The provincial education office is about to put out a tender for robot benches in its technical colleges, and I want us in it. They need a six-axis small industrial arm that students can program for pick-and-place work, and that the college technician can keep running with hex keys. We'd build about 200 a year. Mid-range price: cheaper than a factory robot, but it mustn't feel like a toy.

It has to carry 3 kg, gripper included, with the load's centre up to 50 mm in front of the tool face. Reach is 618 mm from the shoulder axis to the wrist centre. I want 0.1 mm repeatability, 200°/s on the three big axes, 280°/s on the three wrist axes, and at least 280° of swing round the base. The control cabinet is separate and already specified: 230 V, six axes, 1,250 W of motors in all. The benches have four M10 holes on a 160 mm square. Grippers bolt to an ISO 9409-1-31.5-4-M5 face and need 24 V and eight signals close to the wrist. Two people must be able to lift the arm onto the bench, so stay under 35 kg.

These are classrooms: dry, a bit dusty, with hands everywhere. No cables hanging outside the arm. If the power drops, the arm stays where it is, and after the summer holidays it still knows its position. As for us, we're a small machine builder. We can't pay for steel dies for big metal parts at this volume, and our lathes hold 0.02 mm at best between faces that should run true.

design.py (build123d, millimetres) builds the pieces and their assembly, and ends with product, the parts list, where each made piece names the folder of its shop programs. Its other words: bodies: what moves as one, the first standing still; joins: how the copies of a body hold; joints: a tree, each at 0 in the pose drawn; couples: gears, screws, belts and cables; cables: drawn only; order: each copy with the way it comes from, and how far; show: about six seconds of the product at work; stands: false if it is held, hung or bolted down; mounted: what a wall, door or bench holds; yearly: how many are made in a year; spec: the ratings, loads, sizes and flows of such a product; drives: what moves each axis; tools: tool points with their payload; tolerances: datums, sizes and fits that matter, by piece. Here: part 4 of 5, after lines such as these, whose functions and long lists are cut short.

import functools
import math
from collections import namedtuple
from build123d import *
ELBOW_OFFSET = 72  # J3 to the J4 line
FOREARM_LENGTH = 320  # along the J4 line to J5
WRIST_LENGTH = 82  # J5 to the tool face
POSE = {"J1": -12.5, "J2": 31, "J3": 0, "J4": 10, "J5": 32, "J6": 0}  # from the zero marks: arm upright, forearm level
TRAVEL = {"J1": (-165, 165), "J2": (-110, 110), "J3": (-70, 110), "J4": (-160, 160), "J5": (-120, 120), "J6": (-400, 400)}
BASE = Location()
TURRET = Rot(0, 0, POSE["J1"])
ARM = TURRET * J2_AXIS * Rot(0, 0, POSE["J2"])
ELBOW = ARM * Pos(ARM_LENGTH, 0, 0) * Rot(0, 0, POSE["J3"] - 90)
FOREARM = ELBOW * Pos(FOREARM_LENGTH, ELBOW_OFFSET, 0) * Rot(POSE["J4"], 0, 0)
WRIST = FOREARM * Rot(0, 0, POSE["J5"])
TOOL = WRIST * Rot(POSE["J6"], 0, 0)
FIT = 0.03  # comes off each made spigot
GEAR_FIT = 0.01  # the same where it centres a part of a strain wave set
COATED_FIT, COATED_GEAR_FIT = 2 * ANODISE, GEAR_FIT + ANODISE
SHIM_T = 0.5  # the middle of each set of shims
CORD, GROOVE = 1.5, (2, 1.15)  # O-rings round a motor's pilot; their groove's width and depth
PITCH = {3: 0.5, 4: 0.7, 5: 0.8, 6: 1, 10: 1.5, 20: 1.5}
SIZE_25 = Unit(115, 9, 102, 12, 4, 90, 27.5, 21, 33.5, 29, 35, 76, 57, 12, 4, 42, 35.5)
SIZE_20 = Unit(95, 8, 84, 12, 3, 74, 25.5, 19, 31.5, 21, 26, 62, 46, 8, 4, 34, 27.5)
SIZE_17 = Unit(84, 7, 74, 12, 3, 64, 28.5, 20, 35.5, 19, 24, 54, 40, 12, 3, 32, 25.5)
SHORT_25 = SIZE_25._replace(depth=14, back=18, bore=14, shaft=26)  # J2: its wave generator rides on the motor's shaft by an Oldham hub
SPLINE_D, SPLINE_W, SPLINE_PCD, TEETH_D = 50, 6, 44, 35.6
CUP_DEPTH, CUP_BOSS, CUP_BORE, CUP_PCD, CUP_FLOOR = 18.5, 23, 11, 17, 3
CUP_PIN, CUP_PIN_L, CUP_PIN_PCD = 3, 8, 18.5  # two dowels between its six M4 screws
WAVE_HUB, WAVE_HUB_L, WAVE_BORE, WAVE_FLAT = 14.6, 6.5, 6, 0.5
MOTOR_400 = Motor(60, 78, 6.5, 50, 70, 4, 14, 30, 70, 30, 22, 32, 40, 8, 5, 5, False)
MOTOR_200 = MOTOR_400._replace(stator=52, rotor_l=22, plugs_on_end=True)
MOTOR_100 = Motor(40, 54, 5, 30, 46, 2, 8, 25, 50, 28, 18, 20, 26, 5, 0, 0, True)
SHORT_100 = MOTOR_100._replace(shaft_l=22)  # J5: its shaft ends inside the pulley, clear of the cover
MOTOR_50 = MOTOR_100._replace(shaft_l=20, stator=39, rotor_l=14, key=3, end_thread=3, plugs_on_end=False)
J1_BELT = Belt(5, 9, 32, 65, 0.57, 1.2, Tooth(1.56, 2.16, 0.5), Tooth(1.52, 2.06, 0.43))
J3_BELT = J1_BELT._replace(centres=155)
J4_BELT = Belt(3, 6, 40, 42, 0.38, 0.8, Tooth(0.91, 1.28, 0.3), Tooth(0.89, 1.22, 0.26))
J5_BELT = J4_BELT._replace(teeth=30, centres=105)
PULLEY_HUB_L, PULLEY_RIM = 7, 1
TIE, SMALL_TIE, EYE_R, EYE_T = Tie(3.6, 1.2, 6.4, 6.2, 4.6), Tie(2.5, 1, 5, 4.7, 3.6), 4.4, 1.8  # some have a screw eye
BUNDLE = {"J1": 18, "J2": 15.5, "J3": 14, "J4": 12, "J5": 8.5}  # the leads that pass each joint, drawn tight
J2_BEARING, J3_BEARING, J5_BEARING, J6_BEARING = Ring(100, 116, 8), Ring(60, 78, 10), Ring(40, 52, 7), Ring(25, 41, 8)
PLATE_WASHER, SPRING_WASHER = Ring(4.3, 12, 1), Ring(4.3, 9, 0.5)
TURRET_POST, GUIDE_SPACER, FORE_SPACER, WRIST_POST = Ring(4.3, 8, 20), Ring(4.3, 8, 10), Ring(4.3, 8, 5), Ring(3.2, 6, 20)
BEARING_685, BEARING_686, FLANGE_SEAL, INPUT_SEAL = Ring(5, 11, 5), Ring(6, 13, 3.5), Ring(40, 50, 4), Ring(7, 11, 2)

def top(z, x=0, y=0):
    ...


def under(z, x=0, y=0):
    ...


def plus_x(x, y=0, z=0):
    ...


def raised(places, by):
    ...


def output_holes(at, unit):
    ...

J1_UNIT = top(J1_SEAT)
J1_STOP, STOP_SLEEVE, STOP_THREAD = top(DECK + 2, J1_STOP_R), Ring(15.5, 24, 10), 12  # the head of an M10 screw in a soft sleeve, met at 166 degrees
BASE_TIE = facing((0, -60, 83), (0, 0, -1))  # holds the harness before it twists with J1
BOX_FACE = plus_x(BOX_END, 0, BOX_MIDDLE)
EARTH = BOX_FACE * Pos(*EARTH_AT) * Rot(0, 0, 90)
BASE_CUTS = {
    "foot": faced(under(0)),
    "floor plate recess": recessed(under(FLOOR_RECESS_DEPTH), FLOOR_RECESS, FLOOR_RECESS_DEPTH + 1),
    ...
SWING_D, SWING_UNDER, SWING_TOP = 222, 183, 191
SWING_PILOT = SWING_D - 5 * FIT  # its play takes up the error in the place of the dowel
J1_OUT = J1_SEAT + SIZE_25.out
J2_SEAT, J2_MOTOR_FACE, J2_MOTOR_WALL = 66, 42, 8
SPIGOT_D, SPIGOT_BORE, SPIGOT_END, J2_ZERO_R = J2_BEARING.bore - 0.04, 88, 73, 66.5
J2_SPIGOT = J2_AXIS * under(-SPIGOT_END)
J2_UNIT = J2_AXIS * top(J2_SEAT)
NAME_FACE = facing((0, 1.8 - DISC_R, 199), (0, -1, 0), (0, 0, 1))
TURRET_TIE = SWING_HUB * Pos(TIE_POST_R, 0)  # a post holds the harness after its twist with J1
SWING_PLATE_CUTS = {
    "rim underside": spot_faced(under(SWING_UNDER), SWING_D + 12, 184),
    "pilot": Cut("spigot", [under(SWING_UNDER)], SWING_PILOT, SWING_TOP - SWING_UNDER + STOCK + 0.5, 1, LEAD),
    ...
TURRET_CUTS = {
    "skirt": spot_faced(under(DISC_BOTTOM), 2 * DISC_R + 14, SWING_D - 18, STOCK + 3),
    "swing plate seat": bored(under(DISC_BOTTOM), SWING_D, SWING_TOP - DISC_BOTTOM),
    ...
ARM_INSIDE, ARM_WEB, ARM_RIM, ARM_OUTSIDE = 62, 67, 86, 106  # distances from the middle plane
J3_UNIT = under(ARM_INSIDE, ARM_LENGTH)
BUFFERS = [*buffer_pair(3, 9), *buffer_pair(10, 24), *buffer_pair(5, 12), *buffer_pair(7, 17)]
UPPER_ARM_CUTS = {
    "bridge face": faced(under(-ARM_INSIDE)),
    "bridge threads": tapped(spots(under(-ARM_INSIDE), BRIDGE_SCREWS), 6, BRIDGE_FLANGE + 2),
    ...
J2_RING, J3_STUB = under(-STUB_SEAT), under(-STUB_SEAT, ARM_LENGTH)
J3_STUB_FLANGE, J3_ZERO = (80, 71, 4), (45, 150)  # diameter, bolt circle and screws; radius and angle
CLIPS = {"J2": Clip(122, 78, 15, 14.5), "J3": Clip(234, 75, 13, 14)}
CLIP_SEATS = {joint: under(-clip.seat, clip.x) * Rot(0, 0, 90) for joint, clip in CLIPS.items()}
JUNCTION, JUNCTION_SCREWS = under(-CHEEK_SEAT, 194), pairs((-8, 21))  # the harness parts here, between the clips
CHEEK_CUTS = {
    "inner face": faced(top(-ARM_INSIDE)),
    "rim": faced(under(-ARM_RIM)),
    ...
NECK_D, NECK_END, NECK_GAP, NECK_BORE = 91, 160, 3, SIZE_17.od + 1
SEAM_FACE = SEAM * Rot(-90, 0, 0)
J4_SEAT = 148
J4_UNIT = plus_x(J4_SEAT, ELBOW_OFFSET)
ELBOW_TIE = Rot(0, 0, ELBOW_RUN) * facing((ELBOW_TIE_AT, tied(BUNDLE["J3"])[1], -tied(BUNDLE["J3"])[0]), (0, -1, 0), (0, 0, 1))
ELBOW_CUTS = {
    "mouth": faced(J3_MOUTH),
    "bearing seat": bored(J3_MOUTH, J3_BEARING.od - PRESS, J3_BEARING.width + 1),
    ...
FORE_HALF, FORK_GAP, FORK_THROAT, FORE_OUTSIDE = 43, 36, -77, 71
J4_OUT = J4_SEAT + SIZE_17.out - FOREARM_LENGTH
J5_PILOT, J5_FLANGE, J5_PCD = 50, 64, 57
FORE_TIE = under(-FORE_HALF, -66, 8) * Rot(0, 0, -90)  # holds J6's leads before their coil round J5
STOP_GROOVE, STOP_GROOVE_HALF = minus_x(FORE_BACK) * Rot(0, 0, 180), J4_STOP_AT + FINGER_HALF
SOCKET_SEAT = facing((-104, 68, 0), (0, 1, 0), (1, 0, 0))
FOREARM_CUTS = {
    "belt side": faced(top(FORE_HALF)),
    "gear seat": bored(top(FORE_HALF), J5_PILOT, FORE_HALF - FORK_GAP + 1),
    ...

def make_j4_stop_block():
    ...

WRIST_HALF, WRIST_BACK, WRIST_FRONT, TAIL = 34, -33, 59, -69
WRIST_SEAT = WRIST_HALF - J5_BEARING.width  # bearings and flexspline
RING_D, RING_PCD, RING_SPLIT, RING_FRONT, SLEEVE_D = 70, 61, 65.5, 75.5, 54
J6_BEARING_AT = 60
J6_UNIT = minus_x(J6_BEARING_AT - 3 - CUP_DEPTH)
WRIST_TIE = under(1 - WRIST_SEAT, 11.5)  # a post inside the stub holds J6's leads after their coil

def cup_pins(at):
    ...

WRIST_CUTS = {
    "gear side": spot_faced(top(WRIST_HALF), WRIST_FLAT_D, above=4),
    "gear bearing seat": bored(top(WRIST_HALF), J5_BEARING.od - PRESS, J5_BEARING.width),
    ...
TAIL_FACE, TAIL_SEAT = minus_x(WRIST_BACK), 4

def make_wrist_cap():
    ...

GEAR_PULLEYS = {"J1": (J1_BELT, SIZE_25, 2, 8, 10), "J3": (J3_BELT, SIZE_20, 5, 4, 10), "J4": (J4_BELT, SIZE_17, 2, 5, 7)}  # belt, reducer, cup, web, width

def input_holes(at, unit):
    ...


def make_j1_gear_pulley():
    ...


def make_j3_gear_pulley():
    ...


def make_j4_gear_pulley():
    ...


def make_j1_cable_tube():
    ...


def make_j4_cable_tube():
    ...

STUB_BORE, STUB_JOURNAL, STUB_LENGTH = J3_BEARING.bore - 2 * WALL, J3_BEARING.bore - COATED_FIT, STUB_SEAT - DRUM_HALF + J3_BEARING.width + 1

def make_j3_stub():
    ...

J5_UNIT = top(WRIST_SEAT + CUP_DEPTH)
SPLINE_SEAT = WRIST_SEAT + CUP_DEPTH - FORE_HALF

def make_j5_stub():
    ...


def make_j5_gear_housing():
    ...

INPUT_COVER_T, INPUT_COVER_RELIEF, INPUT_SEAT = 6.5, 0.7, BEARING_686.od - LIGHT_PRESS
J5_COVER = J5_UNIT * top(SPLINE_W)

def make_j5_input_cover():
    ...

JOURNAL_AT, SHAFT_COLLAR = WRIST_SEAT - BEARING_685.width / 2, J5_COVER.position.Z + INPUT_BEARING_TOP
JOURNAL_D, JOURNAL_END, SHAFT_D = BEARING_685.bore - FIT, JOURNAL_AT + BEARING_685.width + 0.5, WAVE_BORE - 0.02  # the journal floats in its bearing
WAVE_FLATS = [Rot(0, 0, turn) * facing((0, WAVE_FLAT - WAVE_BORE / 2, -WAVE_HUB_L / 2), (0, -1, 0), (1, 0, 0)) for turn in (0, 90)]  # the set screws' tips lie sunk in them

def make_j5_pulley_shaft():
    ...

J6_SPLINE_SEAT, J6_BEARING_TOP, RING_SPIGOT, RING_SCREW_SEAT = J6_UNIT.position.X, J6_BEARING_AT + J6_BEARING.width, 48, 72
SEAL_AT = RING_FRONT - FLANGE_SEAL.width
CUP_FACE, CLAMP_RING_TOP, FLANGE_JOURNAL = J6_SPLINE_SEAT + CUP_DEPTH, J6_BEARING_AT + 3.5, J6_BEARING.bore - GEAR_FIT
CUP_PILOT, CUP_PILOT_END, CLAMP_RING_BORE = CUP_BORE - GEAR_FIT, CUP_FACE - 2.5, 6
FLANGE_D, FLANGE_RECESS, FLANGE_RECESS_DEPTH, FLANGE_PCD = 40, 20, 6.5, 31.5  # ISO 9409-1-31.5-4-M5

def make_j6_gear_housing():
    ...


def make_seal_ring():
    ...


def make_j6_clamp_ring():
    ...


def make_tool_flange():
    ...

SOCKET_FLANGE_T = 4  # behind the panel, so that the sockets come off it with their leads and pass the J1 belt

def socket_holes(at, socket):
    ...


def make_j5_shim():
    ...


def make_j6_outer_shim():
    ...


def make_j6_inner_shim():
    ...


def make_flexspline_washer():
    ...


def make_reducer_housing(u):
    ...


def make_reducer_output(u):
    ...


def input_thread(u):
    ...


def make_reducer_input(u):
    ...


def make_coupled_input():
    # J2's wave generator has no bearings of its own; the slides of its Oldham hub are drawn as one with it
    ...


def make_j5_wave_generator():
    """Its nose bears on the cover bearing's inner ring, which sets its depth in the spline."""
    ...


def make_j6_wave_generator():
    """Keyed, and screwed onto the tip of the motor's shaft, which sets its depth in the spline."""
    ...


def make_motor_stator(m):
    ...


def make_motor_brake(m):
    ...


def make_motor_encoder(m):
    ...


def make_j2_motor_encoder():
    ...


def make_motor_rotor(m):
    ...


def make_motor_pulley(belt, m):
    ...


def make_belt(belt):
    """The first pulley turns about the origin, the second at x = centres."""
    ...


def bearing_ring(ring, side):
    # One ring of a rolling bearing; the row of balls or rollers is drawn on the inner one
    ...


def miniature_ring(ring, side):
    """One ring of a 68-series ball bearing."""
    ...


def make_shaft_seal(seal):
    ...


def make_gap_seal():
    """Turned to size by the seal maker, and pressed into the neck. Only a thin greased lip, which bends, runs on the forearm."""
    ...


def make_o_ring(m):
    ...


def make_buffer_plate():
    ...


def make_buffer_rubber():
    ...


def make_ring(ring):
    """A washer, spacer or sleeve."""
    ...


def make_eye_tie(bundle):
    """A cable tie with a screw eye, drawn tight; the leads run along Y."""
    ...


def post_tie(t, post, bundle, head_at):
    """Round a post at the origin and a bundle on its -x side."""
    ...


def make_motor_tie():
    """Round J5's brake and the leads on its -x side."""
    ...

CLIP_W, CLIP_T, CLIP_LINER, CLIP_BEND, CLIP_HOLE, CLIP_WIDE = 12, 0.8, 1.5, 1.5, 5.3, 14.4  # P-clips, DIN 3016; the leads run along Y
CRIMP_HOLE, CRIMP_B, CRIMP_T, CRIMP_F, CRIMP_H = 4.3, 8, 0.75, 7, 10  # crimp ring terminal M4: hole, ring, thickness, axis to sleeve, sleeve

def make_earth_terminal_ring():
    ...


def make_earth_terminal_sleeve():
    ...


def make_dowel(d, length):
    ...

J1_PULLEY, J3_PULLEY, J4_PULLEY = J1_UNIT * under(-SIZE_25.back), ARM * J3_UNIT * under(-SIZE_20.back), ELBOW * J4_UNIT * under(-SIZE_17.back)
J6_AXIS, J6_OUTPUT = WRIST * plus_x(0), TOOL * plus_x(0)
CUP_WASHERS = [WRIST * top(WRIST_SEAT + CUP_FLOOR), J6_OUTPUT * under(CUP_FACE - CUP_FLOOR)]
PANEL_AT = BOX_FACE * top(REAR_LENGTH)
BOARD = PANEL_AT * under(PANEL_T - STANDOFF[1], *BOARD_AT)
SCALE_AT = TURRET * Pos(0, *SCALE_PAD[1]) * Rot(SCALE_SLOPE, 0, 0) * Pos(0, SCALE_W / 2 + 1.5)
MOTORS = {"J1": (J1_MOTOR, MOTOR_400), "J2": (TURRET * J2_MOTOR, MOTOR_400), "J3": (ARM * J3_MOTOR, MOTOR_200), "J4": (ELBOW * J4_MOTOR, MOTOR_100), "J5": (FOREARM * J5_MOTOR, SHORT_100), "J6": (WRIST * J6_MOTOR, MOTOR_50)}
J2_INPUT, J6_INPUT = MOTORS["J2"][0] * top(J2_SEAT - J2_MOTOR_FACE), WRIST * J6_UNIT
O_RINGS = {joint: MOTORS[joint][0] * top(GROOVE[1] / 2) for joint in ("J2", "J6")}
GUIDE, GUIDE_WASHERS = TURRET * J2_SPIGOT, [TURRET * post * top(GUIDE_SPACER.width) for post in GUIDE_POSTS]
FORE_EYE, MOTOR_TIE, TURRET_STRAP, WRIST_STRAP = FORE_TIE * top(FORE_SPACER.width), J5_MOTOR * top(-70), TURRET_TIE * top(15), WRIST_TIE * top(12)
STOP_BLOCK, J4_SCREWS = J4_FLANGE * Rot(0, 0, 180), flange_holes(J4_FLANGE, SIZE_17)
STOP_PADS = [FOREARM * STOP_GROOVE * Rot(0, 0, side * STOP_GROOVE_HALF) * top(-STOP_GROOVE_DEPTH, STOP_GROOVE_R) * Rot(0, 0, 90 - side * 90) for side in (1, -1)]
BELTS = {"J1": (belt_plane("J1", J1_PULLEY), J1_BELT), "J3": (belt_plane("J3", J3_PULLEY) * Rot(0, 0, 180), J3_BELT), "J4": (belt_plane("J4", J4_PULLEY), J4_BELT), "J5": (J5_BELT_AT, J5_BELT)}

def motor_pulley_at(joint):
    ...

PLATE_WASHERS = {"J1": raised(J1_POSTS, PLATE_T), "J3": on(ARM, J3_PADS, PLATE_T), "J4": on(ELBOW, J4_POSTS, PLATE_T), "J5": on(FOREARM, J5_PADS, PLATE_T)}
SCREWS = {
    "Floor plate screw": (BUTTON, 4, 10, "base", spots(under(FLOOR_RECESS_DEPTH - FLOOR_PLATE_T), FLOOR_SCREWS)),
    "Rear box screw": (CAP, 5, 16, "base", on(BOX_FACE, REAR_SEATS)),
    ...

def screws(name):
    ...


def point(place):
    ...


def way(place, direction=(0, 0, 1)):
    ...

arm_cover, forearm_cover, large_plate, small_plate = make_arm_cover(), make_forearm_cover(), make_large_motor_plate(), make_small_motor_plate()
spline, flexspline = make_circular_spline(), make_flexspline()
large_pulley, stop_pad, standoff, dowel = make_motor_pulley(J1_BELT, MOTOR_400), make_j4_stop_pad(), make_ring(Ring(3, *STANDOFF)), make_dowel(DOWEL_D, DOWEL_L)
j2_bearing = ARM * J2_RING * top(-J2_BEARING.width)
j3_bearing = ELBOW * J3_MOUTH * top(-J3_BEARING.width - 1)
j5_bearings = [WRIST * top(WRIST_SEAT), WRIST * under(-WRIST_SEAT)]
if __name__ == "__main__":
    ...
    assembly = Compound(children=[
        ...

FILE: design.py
        WRIST * TAIL_FACE * make_wrist_cap(),  # Wrist cap-1
        *[ARM * place * make_buffer_plate() for place in BUFFERS],  # Stop buffer stud
        *[ARM * place * make_buffer_rubber() for place in BUFFERS],  # Stop buffer rubber
        J1_STOP * make_ring(STOP_SLEEVE),  # Stop sleeve-1
        EARTH * make_earth_terminal_ring(),  # Earth terminal ring-1
        EARTH * make_earth_terminal_sleeve(),  # Earth terminal sleeve-1
        EARTH * top(CRIMP_T) * make_ring(SPRING_WASHER),  # Earth spring washer-1
        BASE_TIE * make_eye_tie(BUNDLE["J1"]),  # Base tie-1
        TURRET * TURRET_TIE * make_ring(TURRET_POST),  # Turret post-1
        TURRET * TURRET_STRAP * post_tie(TIE, TURRET_POST, BUNDLE["J1"], 90),  # Turret tie-1
        ELBOW * ELBOW_TIE * make_eye_tie(BUNDLE["J3"]),  # Elbow tie-1
        FOREARM * MOTOR_TIE * make_motor_tie(),  # J5 motor tie-1
        FOREARM * FORE_TIE * make_ring(FORE_SPACER),  # Forearm tie spacer-1
        FOREARM * FORE_EYE * make_eye_tie(BUNDLE["J5"]),  # Forearm tie-1
        WRIST * WRIST_TIE * make_ring(WRIST_POST),  # Wrist post-1
        WRIST * WRIST_STRAP * post_tie(SMALL_TIE, WRIST_POST, BUNDLE["J5"], 180),  # Wrist tie-1
        *[place * make_ring(PLATE_WASHER) for places in PLATE_WASHERS.values() for place in places],  # Plate washer
        J1_UNIT * make_reducer_housing(SIZE_25),  # J1 reducer housing-1
        TURRET * J1_UNIT * make_reducer_output(SIZE_25),  # J1 reducer output-1
        J1_UNIT * make_reducer_input(SIZE_25),  # J1 reducer input-1
        J1_PULLEY * make_j1_gear_pulley(),  # J1 gear pulley-1
        TURRET * top(J1_OUT) * make_j1_cable_tube(),  # J1 cable tube-1
        TURRET * J2_UNIT * make_reducer_housing(SHORT_25),  # J2 reducer housing-1
        ARM * top(J2_SEAT) * make_reducer_output(SHORT_25),  # J2 reducer output-1
        J2_INPUT * make_coupled_input(),  # J2 reducer input-1
        O_RINGS["J2"] * make_o_ring(MOTOR_400),  # J2 O-ring-1
        j2_bearing * bearing_ring(J2_BEARING, 1),  # J2 bearing outer ring-1
        j2_bearing * bearing_ring(J2_BEARING, -1),  # J2 bearing inner ring-1
        ARM * J3_UNIT * make_reducer_housing(SIZE_20),  # J3 reducer housing-1
        ELBOW * under(ARM_INSIDE) * make_reducer_output(SIZE_20),  # J3 reducer output-1
        ARM * J3_UNIT * make_reducer_input(SIZE_20),  # J3 reducer input-1
        J3_PULLEY * make_j3_gear_pulley(),  # J3 gear pulley-1
        j3_bearing * bearing_ring(J3_BEARING, 1),  # J3 bearing outer ring-1
        j3_bearing * bearing_ring(J3_BEARING, -1),  # J3 bearing inner ring-1
        ARM * J3_STUB * make_j3_stub(),  # J3 stub-1
        ELBOW * J4_UNIT * make_reducer_housing(SIZE_17),  # J4 reducer housing-1
        FOREARM * plus_x(J4_SEAT - FOREARM_LENGTH) * make_reducer_output(SIZE_17),  # J4 reducer output-1
        ELBOW * J4_UNIT * make_reducer_input(SIZE_17),  # J4 reducer input-1
        J4_PULLEY * make_j4_gear_pulley(),  # J4 gear pulley-1
        FOREARM * plus_x(J4_OUT) * make_j4_cable_tube(),  # J4 cable tube-1
        ELBOW * plus_x(NECK_END, ELBOW_OFFSET) * make_gap_seal(),  # J4 seal-1
        STOP_BLOCK * make_j4_stop_block(),  # J4 stop block-1
        *[place * stop_pad for place in STOP_PADS],  # J4 stop pad
        FOREARM * top(FORE_HALF) * make_j5_gear_housing(),  # J5 gear housing-1
        FOREARM * under(-FORE_HALF) * make_j5_shim(),  # J5 shim-1
        FOREARM * under(-FORE_HALF - SHIM_T) * make_j5_stub(),  # J5 stub-1
        *[place * bearing_ring(J5_BEARING, 1) for place in j5_bearings],  # J5 bearing outer ring
        *[place * bearing_ring(J5_BEARING, -1) for place in j5_bearings],  # J5 bearing inner ring
        FOREARM * J5_UNIT * spline,  # J5 circular spline-1
        WRIST * J5_UNIT * flexspline,  # J5 flexspline-1
        *[WRIST * place * make_dowel(CUP_PIN, CUP_PIN_L) for place in cup_pins(top(WRIST_SEAT + CUP_FLOOR - CUP_PIN_L))],  # Flexspline pin
        FOREARM * J5_UNIT * make_j5_wave_generator(),  # J5 wave generator-1
        FOREARM * J5_COVER * make_j5_input_cover(),  # J5 input cover-1
        FOREARM * J5_COVER * top(INPUT_COVER_T - INPUT_SEAL.width) * make_shaft_seal(INPUT_SEAL),  # J5 input seal-1
        FOREARM * make_j5_pulley_shaft(),  # J5 pulley shaft-1
        FOREARM * J5_COVER * top(INPUT_COVER_RELIEF) * miniature_ring(BEARING_686, 1),  # Cover bearing outer ring-1
        FOREARM * J5_COVER * top(INPUT_COVER_RELIEF) * miniature_ring(BEARING_686, -1),  # Cover bearing inner ring-1
        WRIST * top(JOURNAL_AT) * miniature_ring(BEARING_685, 1),  # Journal bearing outer ring-1
        WRIST * top(JOURNAL_AT) * miniature_ring(BEARING_685, -1),  # Journal bearing inner ring-1
        J6_AXIS * make_j6_gear_housing(),  # J6 gear housing-1
        WRIST * J6_UNIT * spline,  # J6 circular spline-1
        TOOL * J6_UNIT * flexspline,  # J6 flexspline-1
        J6_INPUT * make_j6_wave_generator(),  # J6 wave generator-1
        O_RINGS["J6"] * make_o_ring(MOTOR_50),  # J6 O-ring-1
        J6_AXIS * top(J6_BEARING_AT) * bearing_ring(J6_BEARING, 1),  # J6 bearing outer ring-1
        J6_OUTPUT * top(J6_BEARING_AT) * bearing_ring(J6_BEARING, -1),  # J6 bearing inner ring-1
        J6_OUTPUT * make_j6_clamp_ring(),  # J6 clamp ring-1
        J6_OUTPUT * top(CLAMP_RING_TOP) * make_j6_inner_shim(),  # J6 inner shim-1
        J6_AXIS * top(RING_SPLIT) * make_j6_outer_shim(),  # J6 outer shim-1
        *[place * make_flexspline_washer() for place in CUP_WASHERS],  # Flexspline washer
        J6_AXIS * make_seal_ring(),  # Seal ring-1
        J6_AXIS * top(SEAL_AT) * make_shaft_seal(FLANGE_SEAL),  # Flange seal-1
        J6_OUTPUT * make_tool_flange(),  # Tool flange-1
        MOTORS["J1"][0] * make_motor_stator(MOTOR_400),  # J1 motor stator-1
        MOTORS["J1"][0] * make_motor_brake(MOTOR_400),  # J1 motor brake-1
        MOTORS["J1"][0] * make_motor_encoder(MOTOR_400),  # J1 motor encoder-1
        MOTORS["J1"][0] * make_motor_rotor(MOTOR_400),  # J1 motor rotor-1
        MOTORS["J2"][0] * make_motor_stator(MOTOR_400),  # J2 motor stator-1
        MOTORS["J2"][0] * make_motor_brake(MOTOR_400),  # J2 motor brake-1
        MOTORS["J2"][0] * make_j2_motor_encoder(),  # J2 motor encoder-1
        MOTORS["J2"][0] * make_motor_rotor(MOTOR_400),  # J2 motor rotor-1
        MOTORS["J3"][0] * make_motor_stator(MOTOR_200),  # J3 motor stator-1
        MOTORS["J3"][0] * make_motor_brake(MOTOR_200),  # J3 motor brake-1
        MOTORS["J3"][0] * make_motor_encoder(MOTOR_200),  # J3 motor encoder-1
        MOTORS["J3"][0] * make_motor_rotor(MOTOR_200),  # J3 motor rotor-1
        MOTORS["J4"][0] * make_motor_stator(MOTOR_100),  # J4 motor stator-1
        MOTORS["J4"][0] * make_motor_brake(MOTOR_100),  # J4 motor brake-1
        MOTORS["J4"][0] * make_motor_encoder(MOTOR_100),  # J4 motor encoder-1
        MOTORS["J4"][0] * make_motor_rotor(MOTOR_100),  # J4 motor rotor-1
        MOTORS["J5"][0] * make_motor_stator(SHORT_100),  # J5 motor stator-1
        MOTORS["J5"][0] * make_motor_brake(SHORT_100),  # J5 motor brake-1
        MOTORS["J5"][0] * make_motor_encoder(SHORT_100),  # J5 motor encoder-1
        MOTORS["J5"][0] * make_motor_rotor(SHORT_100),  # J5 motor rotor-1
        MOTORS["J6"][0] * make_motor_stator(MOTOR_50),  # J6 motor stator-1
        MOTORS["J6"][0] * make_motor_brake(MOTOR_50),  # J6 motor brake-1
        MOTORS["J6"][0] * make_motor_encoder(MOTOR_50),  # J6 motor encoder-1
        MOTORS["J6"][0] * make_motor_rotor(MOTOR_50),  # J6 motor rotor-1
        *[MOTORS[joint][0] * large_plate for joint in ("J1", "J3")],  # Large motor plate
        *[MOTORS[joint][0] * small_plate for joint in ("J4", "J5")],  # Small motor plate
        *[motor_pulley_at(joint) * large_pulley for joint in ("J1", "J3")],  # Large motor pulley
        motor_pulley_at("J4") * make_motor_pulley(J4_BELT, MOTOR_100),  # J4 motor pulley-1
        motor_pulley_at("J5") * make_motor_pulley(J5_BELT, SHORT_100),  # J5 motor pulley-1
        BELTS["J1"][0] * make_belt(J1_BELT),  # J1 belt-1
        BELTS["J3"][0] * make_belt(J3_BELT),  # J3 belt-1
        BELTS["J4"][0] * make_belt(J4_BELT),  # J4 belt-1
        BELTS["J5"][0] * make_belt(J5_BELT),  # J5 belt-1
        *screws("Floor plate screw"),  # Floor plate screw
        *screws("Rear box screw"),  # Rear box screw
        *screws("Panel screw"),  # Panel screw
        *screws("Socket screw"),  # Socket screw
        *screws("Board screw"),  # Board screw
        *screws("Earth screw"),  # Earth screw
        *screws("Base tie screw"),  # Base tie screw
        *screws("J1 stop screw"),  # J1 stop screw
        *screws("J1 reducer screw"),  # J1 reducer screw
        *screws("J1 pulley screw"),  # J1 pulley screw
        *screws("J1 motor screw"),  # J1 motor screw
        *screws("J1 plate screw"),  # J1 plate screw
        *screws("J1 output screw"),  # J1 output screw
        *screws("Turret post screw"),  # Turret post screw
        *screws("Turret screw"),  # Turret screw
        *screws("Name plate screw"),  # Name plate screw
        *screws("J2 reducer screw"),  # J2 reducer screw
        *screws("J2 end screw"),  # J2 end screw
        *screws("J2 motor screw"),  # J2 motor screw
        *screws("Guide screw"),  # Guide screw
        *screws("J2 output screw"),  # J2 output screw
        *screws("J2 grease screw"),  # J2 grease screw
        *screws("Cheek screw"),  # Cheek screw
        *screws("Stub screw"),  # Stub screw
        *screws("Clip screw"),  # Clip screw
        *screws("Harness socket screw"),  # Harness socket screw
        *screws("Far arm cover screw"),  # Far arm cover screw
        *screws("Near arm cover screw"),  # Near arm cover screw
        *screws("J3 reducer screw"),  # J3 reducer screw
        *screws("J3 pulley screw"),  # J3 pulley screw
        *screws("J3 motor screw"),  # J3 motor screw
        *screws("J3 plate screw"),  # J3 plate screw
        *screws("J3 output screw"),  # J3 output screw
        *screws("Far elbow cover screw"),  # Far elbow cover screw
        *screws("Near elbow cover screw"),  # Near elbow cover screw
        *screws("Elbow tie screw"),  # Elbow tie screw
        *screws("J4 stop screw"),  # J4 stop screw
        *screws("J4 reducer screw"),  # J4 reducer screw
        *screws("J4 pulley screw"),  # J4 pulley screw
        *screws("J4 motor screw"),  # J4 motor screw
        *screws("J4 plate screw"),  # J4 plate screw
        *screws("J4 output screw"),  # J4 output screw
        *screws("Throat plate screw"),  # Throat plate screw
        *screws("Far forearm cover screw"),  # Far forearm cover screw
        *screws("Near forearm cover screw"),  # Near forearm cover screw
        *screws("J5 housing screw"),  # J5 housing screw
        *screws("J5 stub screw"),  # J5 stub screw
        *screws("Forearm tie screw"),  # Forearm tie screw
        *screws("J5 spline screw"),  # J5 spline screw
        *screws("J5 flexspline screw"),  # J5 flexspline screw
        *screws("J5 wave generator screw"),  # J5 wave generator screw
        *screws("J5 motor screw"),  # J5 motor screw
        *screws("J5 plate screw"),  # J5 plate screw
        *screws("J6 motor screw"),  # J6 motor screw
        *screws("J6 wave generator screw"),  # J6 wave generator screw
        *screws("J6 spline screw"),  # J6 spline screw
        *screws("J6 flexspline screw"),  # J6 flexspline screw
        *screws("Ring screw"),  # Ring screw
        *screws("Wrist cap screw"),  # Wrist cap screw
        *screws("Wrist post screw"),  # Wrist post screw
        *screws("J1 pulley set screw"),  # J1 pulley set screw
        *screws("J3 pulley set screw"),  # J3 pulley set screw
        *screws("J4 pulley set screw"),  # J4 pulley set screw
        *screws("J5 pulley set screw"),  # J5 pulley set screw
    ])

# ================================================================ product
YELLOW, CAST, PLATE, STEEL = "#f2a31f paint", "aluminium A356", "aluminium 6061-T6", "steel C45"
MADE = {
    "Base": (CAST, YELLOW), "Rear box": (CAST, YELLOW), "Swing plate": (CAST, "aluminium"), "Turret": (CAST, YELLOW), "Upper arm": (CAST, YELLOW), "Support cheek": (CAST, YELLOW),
    "Elbow housing": (CAST, YELLOW), "Forearm": (CAST, YELLOW), "Wrist body": (CAST, YELLOW),
    "Arm cover": ("ABS", YELLOW), "Elbow cover": ("ABS", YELLOW), "Forearm cover": ("ABS", YELLOW), "Wrist cap": ("ABS", YELLOW),
    "Floor plate": ("aluminium 5052-H32", "aluminium"), "Connector panel": ("aluminium 5052-H32", YELLOW), "Throat plate": ("steel DC01", YELLOW), "Cable guide": ("PA12", "white plastic"),
    "Name plate": ("stainless steel 304", "stainless steel"), "Scale plate": ("stainless steel 304", "stainless steel"),
    "Large motor plate": (PLATE, "aluminium"), "Small motor plate": (PLATE, "aluminium"),
    "J1 gear pulley": (PLATE, "aluminium"), "J3 gear pulley": (PLATE, "aluminium"), "J4 gear pulley": (PLATE, "aluminium"),
    "J1 cable tube": ("acetal (POM)", "white plastic"), "J4 cable tube": ("acetal (POM)", "white plastic"),
    "J4 stop block": (STEEL, "blackened steel"), "J3 stub": (PLATE, "anodised aluminium"), "J5 stub": (PLATE, "anodised aluminium"), "J5 input cover": (PLATE, "aluminium"),
    "J5 gear housing": (PLATE, "anodised aluminium"), "J5 pulley shaft": (STEEL, "blackened steel"), "J6 clamp ring": ("alloy steel 42CrMo4", "blackened steel"),
    "J6 gear housing": (PLATE, "#1c1c1e anodised"), "Seal ring": (PLATE, "polished aluminium"), "Tool flange": (STEEL, "blackened steel"),
    "J5 shim": ("stainless steel 304", "stainless steel"), "Flexspline washer": ("stainless steel 304", "stainless steel"),
    "Encoder battery board": ("FR4", "green plastic"), "J4 stop pad": ("TPU", "black rubber"),
    "J6 outer shim": ("stainless steel 304", "stainless steel"), "J6 inner shim": ("stainless steel 304", "stainless steel"),
}
CRIMP = "crimp ring terminal M4, red, 0.5-1.5 mm2"


def folder(name):
    return name.lower().replace(" ", "_")


def threads(places, d, depth, male=False):
    return [{"male": male, "d": d, "pitch": PITCH[d], "from": point(place), "to": point(place * top(-depth))} for place in places]


def bought(name, material, finish, grams, **more):
    return {"bought": name, "material": material, "finish": finish, "grams": grams, **more}


def reducer_pieces(joint, u, size, ratio, torque, grams):
    hollow = joint in BELTS
    name = f"strain wave reducer, {'hollow unit' if hollow else 'unit with keyed Oldham hub, size'} {size}, {ratio} to 1, {torque} N m, bore {u.bore}, with crossed roller output bearing"
    return {
        f"{joint} reducer housing": bought(name, "alloy steel", "grey steel", grams[0]),
        f"{joint} reducer output": bought(name, "bearing steel", "bright steel", grams[1], threads=threads(output_holes(top(u.out), u), u.out_screw, 9)),
        f"{joint} reducer input": bought(name, "alloy steel", "bright steel", grams[2], threads=threads(input_holes(under(-u.back), u), 3, input_thread(u)) if hollow else []),
    }


def cup_set_pieces(joint, ratio, torque, hub, set_screws=()):
    name = f"strain wave reducer size 14 with {hub}, {ratio} to 1, {torque} N m"
    return {
        f"{joint} circular spline": bought(name, "cast iron", "grey steel", 45),
        f"{joint} flexspline": bought(name, "alloy steel", "bright steel", 18),
        f"{joint} wave generator": bought(name, "bearing steel", "bright steel", 27, threads=threads(raised(set_screws, (WAVE_HUB - WAVE_BORE) / 2 + WAVE_FLAT), 3, (WAVE_HUB - WAVE_BORE) / 2)),
    }


MOTOR_PARTS = ("stator", "brake", "encoder", "rotor")
# watts, N m rated, N m of the brake, and grams of stator, brake, encoder and rotor
MOTOR_DATA = {MOTOR_400: (400, 1.27, 1.3, (850, 380, 70, 250)), MOTOR_200: (200, 0.64, 1.3, (560, 380, 70, 170)), MOTOR_100: (100, 0.32, 0.32, (340, 170, 40, 80)), MOTOR_50: (50, 0.16, 0.32, (230, 170, 40, 50))}
MOTOR_DATA[SHORT_100] = MOTOR_DATA[MOTOR_100]


def motor_pieces(joint):
    m = MOTORS[joint][1]
    watts, torque, brake, grams = MOTOR_DATA[m]
    name = f"AC servo motor {watts} W 230 V, {torque} N m, 3000 rpm rated and 5000 at most, shaft {m.shaft} x {m.shaft_l}, with spring-applied 24 V brake {brake} N m{'' if joint in BELTS else ', oil seal'} and 17 bit multi-turn absolute encoder"
    looks = [("aluminium", "black paint"), ("steel", "grey steel"), ("PBT-GF30", "dark red plastic"), ("alloy steel", "bright steel")]
    pieces = {f"{joint} motor {part}": bought(name, *look, mass) for part, look, mass in zip(MOTOR_PARTS, looks, grams)}
    if m.end_thread:
        pieces[f"{joint} motor rotor"]["threads"] = threads([top(m.shaft_l)], m.end_thread, 2.5 * m.end_thread)
    return pieces


def socket_piece(s, name, grams):
    return bought(f"circular flange socket, rear mounted, shell {s.body}, {sum(s.pins)} pins, keyed, {name}", "zinc", "nickel", grams, threads=threads(socket_holes(top(0, -s.x, -s.y), s), 3, SOCKET_FLANGE_T))


def spacer_piece(ring, grams):
    return bought(f"aluminium round spacer M{int(ring.bore)} x {ring.width}, plain, outside {ring.od}", "aluminium", "aluminium", grams)


def clip_pieces(joint, band, liner):
    name = f"P-clip {CLIPS[joint].d} mm, band {CLIP_W} wide, rubber-lined steel, M5"
    return {f"{joint} clip band": bought(name, "zinc steel", "zinc steel", band), f"{joint} clip liner": bought(name, "rubber", "black rubber", liner, flexible=True)}


def bearing_pieces(piece, name, grams):
    return {f"{piece} {ring} ring": bought(name, "bearing steel", "ground steel", mass) for ring, mass in zip(("outer", "inner"), grams)}


def belt_piece(belt, grams):
    length = 2 * belt.centres + belt.teeth * belt.pitch
    return bought(f"timing belt HTD {belt.pitch}M, {belt.pitch} mm pitch, {belt.width} wide, endless, {length} long, {length // belt.pitch} teeth", "rubber", "black rubber", grams, flexible=True)


def pulley_piece(belt, m, grams):
    hub = m.frame / 4
    return bought(f"timing pulley HTD {belt.pitch}M, {belt.teeth} teeth, {belt.width} mm belt, bore {m.shaft}", "aluminium 6061", "aluminium", grams, threads=threads([plus_x(hub, 0, PULLEY_HUB_L / 2)], 4, hub - m.shaft / 2))


def copies(name):
    return [f"{name}-{k + 1}" for k in range(len(SCREWS[name][4]))]


def one(*names):
    return [name if name[-1].isdigit() and name[-2] == "-" else f"{name}-1" for name in names]


def motor(joint, parts=MOTOR_PARTS):
    return [f"{joint} motor {part}-1" for part in parts]


def case(joint):
    return motor(joint, MOTOR_PARTS[:3])


def reducer(joint):
    return one(*[f"{joint} reducer {part}" for part in ("housing", "output", "input")])


def bearing(name, k=1):
    return [f"{name} outer ring-{k}", f"{name} inner ring-{k}"]


def clip_parts(joint):
    return one(f"{joint} clip band", f"{joint} clip liner")


def buffer(k):
    return [f"Stop buffer stud-{k}", f"Stop buffer rubber-{k}"]


def plate_washers(joint):
    joints = [j for j, places in PLATE_WASHERS.items() for _ in places]
    return [f"Plate washer-{k + 1}" for k, j in enumerate(joints) if j == joint]


MOTOR_PLATES = {"J1": "Large motor plate-1", "J3": "Large motor plate-2", "J4": "Small motor plate-1", "J5": "Small motor plate-2"}
MOTOR_PULLEYS = {"J1": "Large motor pulley-1", "J3": "Large motor pulley-2", "J4": "J4 motor pulley-1", "J5": "J5 motor pulley-1"}
BODIES = {
    "base": one("Base", "Floor plate", "Rear box", "Connector panel", "Power socket", "Signal socket", "Screen band", "Encoder battery board", "J1 reducer housing", "J1 belt", MOTOR_PLATES["J1"],
                "Stop sleeve", "Earth terminal ring", "Earth terminal sleeve", "Earth spring washer", "Base tie") + case("J1") + plate_washers("J1"),
    "turret": one("Swing plate", "Turret", "Dowel-3", "Name plate", "Scale plate", "J1 reducer output", "J1 cable tube", "J2 reducer housing", "J2 O-ring", "J2 bearing inner ring",
                  "Turret post", "Turret tie", "Cable guide", "Guide spacer-1", "Guide spacer-2", "Guide washer-1", "Guide washer-2", "Guide tie", "J2 power plug", "J2 encoder plug") + case("J2"),
    "upper arm": one("Upper arm", "Support cheek", "Dowel-1", "Dowel-2", "Arm cover-1", "Arm cover-2", *clip_parts("J2"), *clip_parts("J3"), "Harness socket", "Harness plug", "J2 reducer output", "J2 bearing outer ring",
                     "J3 stub", "J3 bearing inner ring", "J3 reducer housing", "J3 belt", MOTOR_PLATES["J3"]) + case("J3") + plate_washers("J3") + [part for k in range(len(BUFFERS)) for part in buffer(k + 1)],
    "elbow": one("Elbow housing", "Elbow cover", "Elbow tie", "J3 reducer output", "J3 bearing outer ring", "J4 reducer housing", "J4 stop block", "J4 belt", "J4 seal", MOTOR_PLATES["J4"]) + case("J4") + plate_washers("J4"),
    "forearm": one("Forearm", "J4 stop pad-1", "J4 stop pad-2", "Forearm cover-1", "Forearm cover-2", "Throat plate", "Tool socket", "J4 reducer output", "J4 cable tube", "J5 gear housing", "J5 stub", "J5 bearing inner ring-1", "J5 bearing inner ring-2",
                   "J5 shim", "J5 motor tie", "Forearm tie", "Forearm tie spacer", "J5 circular spline", "J5 input cover", "J5 input seal", "Cover bearing outer ring", "J5 belt", MOTOR_PLATES["J5"]) + case("J5") + plate_washers("J5"),
    "wrist": one("Wrist body", "Wrist cap", "Wrist post", "Wrist tie", "J5 bearing outer ring-1", "J5 bearing outer ring-2", "J5 flexspline", "Flexspline pin-1", "Flexspline pin-2", "Flexspline washer-1", "Journal bearing outer ring",
                 "J6 O-ring", "J6 gear housing", "J6 circular spline", "J6 bearing outer ring", "J6 outer shim", "Seal ring", "Flange seal") + case("J6"),
    "flange": one("Tool flange", "J6 inner shim", "J6 clamp ring", "J6 flexspline", "Flexspline washer-2", "J6 bearing inner ring"),
    **{f"{j} input": one(f"{j} reducer input", f"{j} gear pulley") for j in GEAR_PULLEYS},
    "J5 input": one("J5 pulley shaft", "J5 wave generator", "Cover bearing inner ring", "Journal bearing inner ring"),
    **{f"{j} rotor": one(f"{j} motor rotor", MOTOR_PULLEYS[j]) for j in BELTS},
    "J2 rotor": one("J2 motor rotor", "J2 reducer input"),
    "J6 rotor": one("J6 motor rotor", "J6 wave generator"),
}
for name, row in SCREWS.items():
    BODIES[row[3]] += copies(name)

# joint: the links it joins, its axis, the reducer's ratio, N m rated and peak at the joint, degrees a second
AXES = {
    "J1": ("base", "turret", J1_UNIT, 100, 67, 157, 250),
    "J2": ("turret", "upper arm", ARM, 100, 67, 157, 250),
    "J3": ("upper arm", "elbow", ELBOW, 100, 40, 82, 250),
    "J4": ("elbow", "forearm", ELBOW * J4_UNIT, 80, 17.5, 43, 320),  # rated: what 100 W gives through the gear
    "J5": ("forearm", "wrist", WRIST, 80, 7.8, 23, 320),
    "J6": ("wrist", "flange", J6_AXIS * top(J6_BEARING_AT), 50, 5.4, 18, 420),
}


def hinge(name, on_, moves, at, **more):
    return {"name": name, "type": "hinge", "on": on_, "moves": moves, "at": point(at), "axis": way(at), **more}


JOINTS, COUPLES = [], []
for j, (parent, child, axis, ratio, *_) in AXES.items():
    fast = f"{j} input" if j in BELTS else f"{j} rotor"
    gear = one(f"{j} wave generator", f"{j} flexspline") if j in ("J5", "J6") else one(f"{j} reducer input", f"{j} reducer output")
    JOINTS += [hinge(j, parent, child, axis, range=[limit - POSE[j] for limit in TRAVEL[j]]), hinge(fast, parent, fast, axis)]
    COUPLES.append({"follows": fast, "drive": j, "ratio": -ratio, "between": gear, "unit": True})
    if j in BELTS:
        JOINTS.append(hinge(f"{j} rotor", parent, f"{j} rotor", MOTORS[j][0]))
        COUPLES.append({"follows": f"{j} rotor", "drive": fast, "between": [MOTOR_PULLEYS[j], "J5 pulley shaft-1" if j == "J5" else f"{j} gear pulley-1"], "belt": f"{j} belt-1"})


def put(names, place=None, travel=40, direction=(0, 0, 1)):
    step = {"put": names if isinstance(names, list) else [names if names[0] == "@" else one(names)[0]]}
    return {**step, "from": way(place, direction), "travel": travel} if place else step


def drive_in(name, travel=60):
    return put(copies(name), SCREWS[name][4][0], travel)


def drive_one(name, k):
    return put(copies(name)[k], SCREWS[name][4][k], 60)


def group(name, *steps):
    return {"group": name, "steps": list(steps)}


def geared_pulley(joint, pulley):
    return group(f"{joint} gear", put(reducer(joint)), put(f"{joint} gear pulley", pulley), drive_in(f"{joint} pulley screw"))


def belted_motor(joint):
    at = MOTORS[joint][0]
    return group(f"{joint} motor", put(motor(joint)), put(MOTOR_PLATES[joint], at), drive_in(f"{joint} motor screw", 140), put(MOTOR_PULLEYS[joint], at), drive_in(f"{joint} pulley set screw"))


def belt_on(joint):
    # Slipped over the pulleys while the motor is slack, then tightened by sliding the motor
    return {"put": [f"{joint} belt-1"], "in_place": "wound"}


def tighten(joint, travel=60):
    return [put(plate_washers(joint), PLATE_WASHERS[joint][0], travel), drive_in(f"{joint} plate screw", travel)]


def tie_on(name):
    return {"put": one(name), "in_place": "tied"}


DOWN, AHEAD = (0, 0, -1), (1, 0, 0)
ORDER = [
    geared_pulley("J1", J1_PULLEY), geared_pulley("J3", J3_PULLEY), geared_pulley("J4", J4_PULLEY), *[belted_motor(joint) for joint in BELTS],
    *[group(f"{joint} motor", put(motor(joint)), put(f"{joint} O-ring", place)) for joint, place in O_RINGS.items()],
    group("turret", put("Turret"), put(reducer("J2"), ARM, 70), drive_in("J2 reducer screw"), put("@J2 motor", ARM, 160, DOWN), drive_in("J2 motor screw", 140), drive_in("J2 end screw"),
          put("Name plate", TURRET * NAME_FACE), drive_in("Name plate screw"), put("Scale plate", SCALE_AT, 12)),
    group("upper arm", put("Upper arm"), put("@J3 gear", ARM, 190, DOWN), drive_in("J3 reducer screw", 140), put("@J3 motor", ARM, 150), belt_on("J3"), *tighten("J3"), put(one("Dowel-1", "Dowel-2"), ARM, 30, DOWN),
          *[put(buffer(k + 1), ARM * place, 14) for k, place in enumerate(BUFFERS)]),
    group("cheek", put("Support cheek"), put(bearing("J2 bearing"), ARM, 30, DOWN)),
    group("elbow", put("Elbow housing"), put("Elbow tie", ELBOW * ELBOW_TIE, 130), drive_in("Elbow tie screw", 130), put("@J4 gear", ELBOW, 80, AHEAD), drive_in("J4 reducer screw"), put("J4 stop block", ELBOW, 30, AHEAD), drive_in("J4 stop screw"),
          {"put": ["@J4 motor"], "path": [way(ELBOW, (-50, 0, 0)), way(ELBOW, (0, 90, 0))]}, belt_on("J4"), *tighten("J4", 200), put(bearing("J3 bearing"), ELBOW, 30, DOWN), put("J4 seal", ELBOW, 20, AHEAD)),
    group("forearm", put("Forearm"), put(one("J4 stop pad-1", "J4 stop pad-2"), FOREARM * STOP_GROOVE, 20)),
    group("J6 gear", put("J6 gear housing"), put(bearing("J6 bearing"), J6_AXIS), put("J6 outer shim", J6_AXIS), put("Seal ring", J6_AXIS), put("Flange seal", J6_AXIS), put("Tool flange", J6_AXIS), put("J6 inner shim", J6_AXIS, 50, DOWN), put("J6 clamp ring", J6_AXIS, 50, DOWN),
          put("J6 flexspline", J6_AXIS, 50, DOWN), put("Flexspline washer-2", J6_AXIS, 50, DOWN), drive_in("J6 flexspline screw"), put("J6 circular spline", J6_AXIS, 30, DOWN), drive_in("J6 spline screw")),
    group("wrist", put("Wrist body"), put("@J6 motor", J6_AXIS, 100, DOWN), drive_in("J6 motor screw", 110), put("J6 wave generator", J6_AXIS), drive_in("J6 wave generator screw"),
          put("@J6 gear", J6_AXIS), drive_in("Ring screw"), put("Wrist cap", J6_AXIS, 40, DOWN), drive_in("Wrist cap screw"), put(bearing("J5 bearing"), WRIST), put(bearing("J5 bearing", 2), WRIST, 40, DOWN), put(bearing("Journal bearing"), WRIST)),
    group("J5 input", put("J5 input cover"), put(bearing("Cover bearing"), WRIST, 20, DOWN), put("J5 input seal", WRIST, 20), put("J5 pulley shaft", WRIST, 50), put("J5 wave generator", WRIST, 40, DOWN), *[drive_one("J5 wave generator screw", k) for k in (0, 1)]),
    group("panel", put("Connector panel"), put(one(*[f"Standoff-{k + 1}" for k in range(4)]), PANEL_AT), put(one("Power socket", "Signal socket"), PANEL_AT, 40, DOWN), drive_in("Socket screw"), put("Screen band", PANEL_AT, 20, DOWN), put("Encoder battery board", BOARD), drive_in("Board screw")),
    put("Base"), drive_in("J1 stop screw"), put("Stop sleeve", BASE), put("@J1 gear", BASE, 70), drive_in("J1 reducer screw"), put("@J1 motor", BASE, 170, DOWN), belt_on("J1"), *tighten("J1", 170),
    put("J1 cable tube", BASE, 80), put("Swing plate", BASE, 50), drive_in("J1 output screw"), put("Dowel-3", BASE, 20), put("Turret post", BASE, 20), drive_in("Turret post screw"), tie_on("Turret tie"), put("@turret", BASE, 70), drive_in("Turret screw", 220),
    {"put": ["@upper arm"], "path": [way(ARM, (0, 0, 30)), way(ARM, (200, 0, 0))]}, drive_in("J2 output screw"), drive_in("J2 grease screw"),
    put("@elbow", ARM, 140, DOWN), drive_in("J3 output screw", 130), put("@cheek", ARM, 60, DOWN), drive_in("Cheek screw"), put("J3 stub", ARM, 70, DOWN), drive_in("Stub screw"),
    put("J4 cable tube", FOREARM, 80, AHEAD), put("@forearm", FOREARM, 30, AHEAD), drive_in("J4 output screw", 220), put("Throat plate", FOREARM, 140, AHEAD), drive_in("Throat plate screw", 140), put("Tool socket", FOREARM * SOCKET_SEAT, 20),
    put("@wrist", FOREARM, 140, AHEAD), put("J5 shim", WRIST, 30, DOWN), put("J5 stub", WRIST, 30, DOWN), drive_in("J5 stub screw"), put("J5 gear housing", WRIST), drive_in("J5 housing screw"), put("J5 flexspline", WRIST), put(one("Flexspline pin-1", "Flexspline pin-2"), WRIST), put("Flexspline washer-1", WRIST), drive_in("J5 flexspline screw"),
    put("J5 circular spline", WRIST), put("@J5 input", WRIST), drive_in("J5 spline screw"), put("@J5 motor", WRIST, 120), belt_on("J5"), *tighten("J5"),
    put(one("J2 power plug", "J2 encoder plug"), GUIDE, 30), put(one("Guide spacer-1", "Guide spacer-2"), GUIDE, 20), put("Cable guide", GUIDE, 30), put(one("Guide washer-1", "Guide washer-2"), GUIDE, 30), drive_in("Guide screw"), tie_on("Guide tie"),
    put(one("Harness socket", "Harness plug"), ARM * JUNCTION, 30), drive_in("Harness socket screw"), *[put(clip_parts(joint), ARM * seat, 30) for joint, seat in CLIP_SEATS.items()], drive_in("Clip screw"),
    tie_on("J5 motor tie"), put("Forearm tie spacer", FOREARM * FORE_TIE, 30), put("Forearm tie", FOREARM * FORE_TIE, 30), drive_in("Forearm tie screw"), put("Wrist post", WRIST * WRIST_TIE), drive_in("Wrist post screw"), tie_on("Wrist tie"),
    put("Base tie", BASE_TIE, 110), drive_in("Base tie screw", 110), put(one("Earth terminal ring", "Earth terminal sleeve"), EARTH), put("Earth spring washer", EARTH), drive_in("Earth screw"),
    put("Rear box", BOX_FACE), drive_in("Rear box screw", 90), put("@panel", BOX_FACE), drive_in("Panel screw"), put("Floor plate", BASE, 20, DOWN), drive_in("Floor plate screw"),
    put("Elbow cover", ELBOW * SEAM_FACE, 110), drive_in("Far elbow cover screw", 14), drive_in("Near elbow cover screw", 14),
    put("Arm cover-1", ARM), drive_in("Far arm cover screw"), put("Arm cover-2", ARM, 40, DOWN), drive_in("Near arm cover screw"),
    put("Forearm cover-1", FOREARM), drive_in("Far forearm cover screw"), put("Forearm cover-2", FOREARM, 40, DOWN), drive_in("Near forearm cover screw"),
]


CENTRED, CENTRED_BORED = 0.02, 0.015  # the position of each face that centres a part of a strain wave set: turned, and bored in a casting
J2_CENTRED = 0.024  # the J2 motor's shaft carries the wave generator of its size 25 gear


def toleranced(cuts, datum, *more, centred=(), within=CENTRED_BORED):
    """Seats and dowel holes are H7, or H8 above 120; a bearing's seat is JS7 on its drawn size, which makes it N7. Those that centre a gear are a grade closer, and bored in pairs in one set-up."""
    fits = [(name, cut, place) for name, cut in cuts.items() if cut.kind in ("bore", "ream") for place in cut.places]
    grade = lambda name, cut: ("JS" if "bearing seat" in name else "H") + ("6" if name in centred else "8" if cut.d > 120 else "7")
    position = lambda name, cut: within if name in centred else 0.07 if cut.kind == "ream" else 0.06
    features = [{"at": point(place * top(-min(cut.depth / 2, 4))), "d": cut.d, "size": grade(name, cut), "position": position(name, cut), "ra": 1.6} for name, cut, place in fits]
    register = cuts[datum]
    return {"general": "ISO 2768-mK", "features": features + list(more), "datums": [point(register.places[0] * top(0, register.d / 2 + 3)), point(register.places[0] * top(-1, register.d / 2))]}


def turned_fits(face, *fits, faces=(), more=()):
    """A turned piece. face: (r, z) on the face that it seats on. fits: (d, z, grade) and a closer position, if any; the first is the datum. faces: (r, z, plus or minus)."""
    rounds = [{"at": [d / 2, 0, z], "size": grade, "ra": 0.8, **({"position": min([0.025, *closer])} if k else {})} for k, (d, z, grade, *closer) in enumerate(fits)]
    return {"general": "ISO 2768-fH", "datums": [[face[0], 0, face[1]], rounds[0]["at"]], "features": [*rounds, *[{"at": [r, 0, z], "place": band} for r, z, band in faces], *more]}


J5_SEAT, J5_PILOT_FIT, J5_NOSE_AT = (J5_FLANGE / 2 - 1, 0), (J5_PILOT - COATED_FIT, -3, "js6"), WRIST_HALF - FORE_HALF - 3
TOLERANCES = {
    "Base": toleranced(BASE_CUTS, "reducer seat"),
    "Swing plate": toleranced(SWING_PLATE_CUTS, "output register", {"at": point(top(SWING_UNDER + 4, SWING_PILOT / 2)), "size": "js7", "position": 0.06, "ra": 1.6}),
    "Turret": toleranced(TURRET_CUTS, "reducer seat", {"at": point(J2_SPIGOT * top(-5, SPIGOT_D / 2)), "size": [-0.02, 0.02], "position": 0.05, "ra": 1.6}, centred=("reducer seat", "motor pilot"), within=J2_CENTRED),
    "Upper arm": toleranced(UPPER_ARM_CUTS, "output register"), "Support cheek": toleranced(CHEEK_CUTS, "J2 bearing seat"), "Elbow housing": toleranced(ELBOW_CUTS, "output register"),
    "Forearm": toleranced(FOREARM_CUTS, "output register"),
    "Wrist body": toleranced(WRIST_CUTS, "gear bearing seat", centred=("gear bearing seat", "shaft bearing seat", "gear housing seat", "motor pilot")),
    "J3 stub": turned_fits((J3_STUB_FLANGE[0] / 2 - 2, 0), (STUB_JOURNAL, -5, "js6")),
    "J5 stub": turned_fits(J5_SEAT, J5_PILOT_FIT, (J5_BEARING.bore - COATED_FIT, J5_NOSE_AT, "js6")),
    "J5 gear housing": turned_fits(J5_SEAT, (J5_BEARING.bore - COATED_GEAR_FIT, J5_NOSE_AT, "js6"), J5_PILOT_FIT, (SPLINE_D, SPLINE_SEAT + 3, "H6", CENTRED), faces=[(SPLINE_D / 2 - 1, SPLINE_SEAT, 0.05)]),
    "J5 input cover": turned_fits((SPLINE_D / 2 - 2, 0), (SPLINE_D - GEAR_FIT, 1, "js6"), (INPUT_SEAT, 2, "JS6", CENTRED), (INPUT_SEAL.od, INPUT_COVER_T - 1, "H8")),
    "J5 pulley shaft": turned_fits(((SHAFT_D + INPUT_SEAL.bore) / 4, SHAFT_COLLAR), (SHAFT_D, SHAFT_COLLAR - 2, "js6"), (JOURNAL_D, JOURNAL_AT + 2, "js6"), (INPUT_SEAL.bore, SHAFT_COLLAR + 1, "h9")),
    "J6 gear housing": turned_fits((RING_D / 2 - 2, WRIST_FRONT), (SPLINE_D, J6_SPLINE_SEAT - 3, "H6"), (SLEEVE_D - GEAR_FIT, WRIST_FRONT - 10, "js6", CENTRED), (J6_BEARING.od, J6_BEARING_AT + 3, "H6", CENTRED),
                                   (RING_SPIGOT - FIT, RING_SPLIT + 1, "js6"), faces=[(SPLINE_D / 2 - 1, J6_SPLINE_SEAT, 0.05), (J6_BEARING.od / 2 - 1, J6_BEARING_AT, 0.05)]),
    "Seal ring": turned_fits((J6_BEARING.od / 2 - 1, J6_BEARING_TOP), (RING_SPIGOT, J6_BEARING_TOP - 1, "H7"), (FLANGE_SEAL.od, SEAL_AT + 2, "H8")),
    "J6 clamp ring": turned_fits((14, J6_BEARING_AT), (FLANGE_JOURNAL, J6_BEARING_AT + 2, "js6"), (CUP_PILOT, CUP_FACE - 1, "js6", CENTRED)),
    "Tool flange": turned_fits((14, J6_BEARING_TOP), (FLANGE_JOURNAL, J6_BEARING_TOP - 2, "js6"), (FLANGE_D, WRIST_LENGTH - 3, "h8"), (FLANGE_RECESS, WRIST_LENGTH - 3, "H7"),
                               more=[{"at": [FLANGE_PCD / 2, 0, WRIST_LENGTH - 3], "d": 5, "size": "H7", "position": 0.05}]),
    # The wrist body's pin holes are also reamed together, with the bought J5 flexspline, whose holes come undersize; the two stay paired.
    "together": [["Upper arm", "Support cheek"]],
}


def pose(*angles):
    return {joint: angle - POSE[joint] for joint, angle in zip(POSE, angles)}


product = {
    "name": "Six-axis industrial robot arm, 3 kg payload",
    "yearly": 200,
    "pieces": {
        **{name: {"folder": folder(name), "material": material, "finish": finish} for name, (material, finish) in MADE.items()},
        **reducer_pieces("J1", SIZE_25, 25, 100, 67, (1428, 420, 200)),
        **reducer_pieces("J2", SHORT_25, 25, 100, 67, (1000, 420, 80)),
        **reducer_pieces("J3", SIZE_20, 20, 100, 40, (978, 286, 100)),
        **reducer_pieces("J4", SIZE_17, 17, 80, 22, (680, 200, 120)),
        **cup_set_pieces("J5", 80, 7.8, "Oldham hub, bore 6, two set screws", WAVE_FLATS),
        **cup_set_pieces("J6", 50, 5.4, "keyed Oldham hub, bore 8"),
        **{name: entry for joint in MOTORS for name, entry in motor_pieces(joint).items()},
        **bearing_pieces("J2 bearing", "thin section bearing 100 x 116 x 8, four-point, sealed, 9.4 kN", (53, 63)),
        **bearing_pieces("J3 bearing", "thin section bearing 60 x 78 x 10, radial, sealed, 11.4 kN", (49, 54)),
        **bearing_pieces("J5 bearing", "thin section bearing 40 x 52 x 7, radial, sealed, 3.4 kN", (15, 17)),
        **bearing_pieces("J6 bearing", "crossed roller bearing 25 x 41 x 8, split outer ring, 3.83 kN", (29, 21)),
        **bearing_pieces("Cover bearing", "deep groove ball bearing 618/6, open, 6 x 13 x 3.5, 0.88 kN", (1.2, 0.8)),
        **bearing_pieces("Journal bearing", "BEARING 685", (1.1, 0.8)),
        **{f"{joint} belt": belt_piece(BELTS[joint][1], grams) for joint, grams in zip(BELTS, (10, 16, 3, 4))},
        "Large motor pulley": pulley_piece(J1_BELT, MOTOR_400, 68),
        "J4 motor pulley": pulley_piece(J4_BELT, MOTOR_100, 30),
        "J5 motor pulley": pulley_piece(J5_BELT, SHORT_100, 18),
        "Flange seal": bought("rotary shaft seal 40 x 50 x 4, single lip without spring, nbr", "rubber NBR", "black rubber", 4),
        "J5 input seal": bought("rotary shaft seal 7 x 11 x 2, single lip without spring, nbr", "rubber NBR", "black rubber", 0.3),
        **{f"{joint} O-ring": {"bought": f"ORING {MOTORS[joint][1].pilot}x{CORD}", "material": "rubber NBR"} for joint in O_RINGS},
        "J4 seal": bought("axial face seal 81 x 89 x 7, with a thin lip, nbr", "rubber NBR", "black rubber", 4),
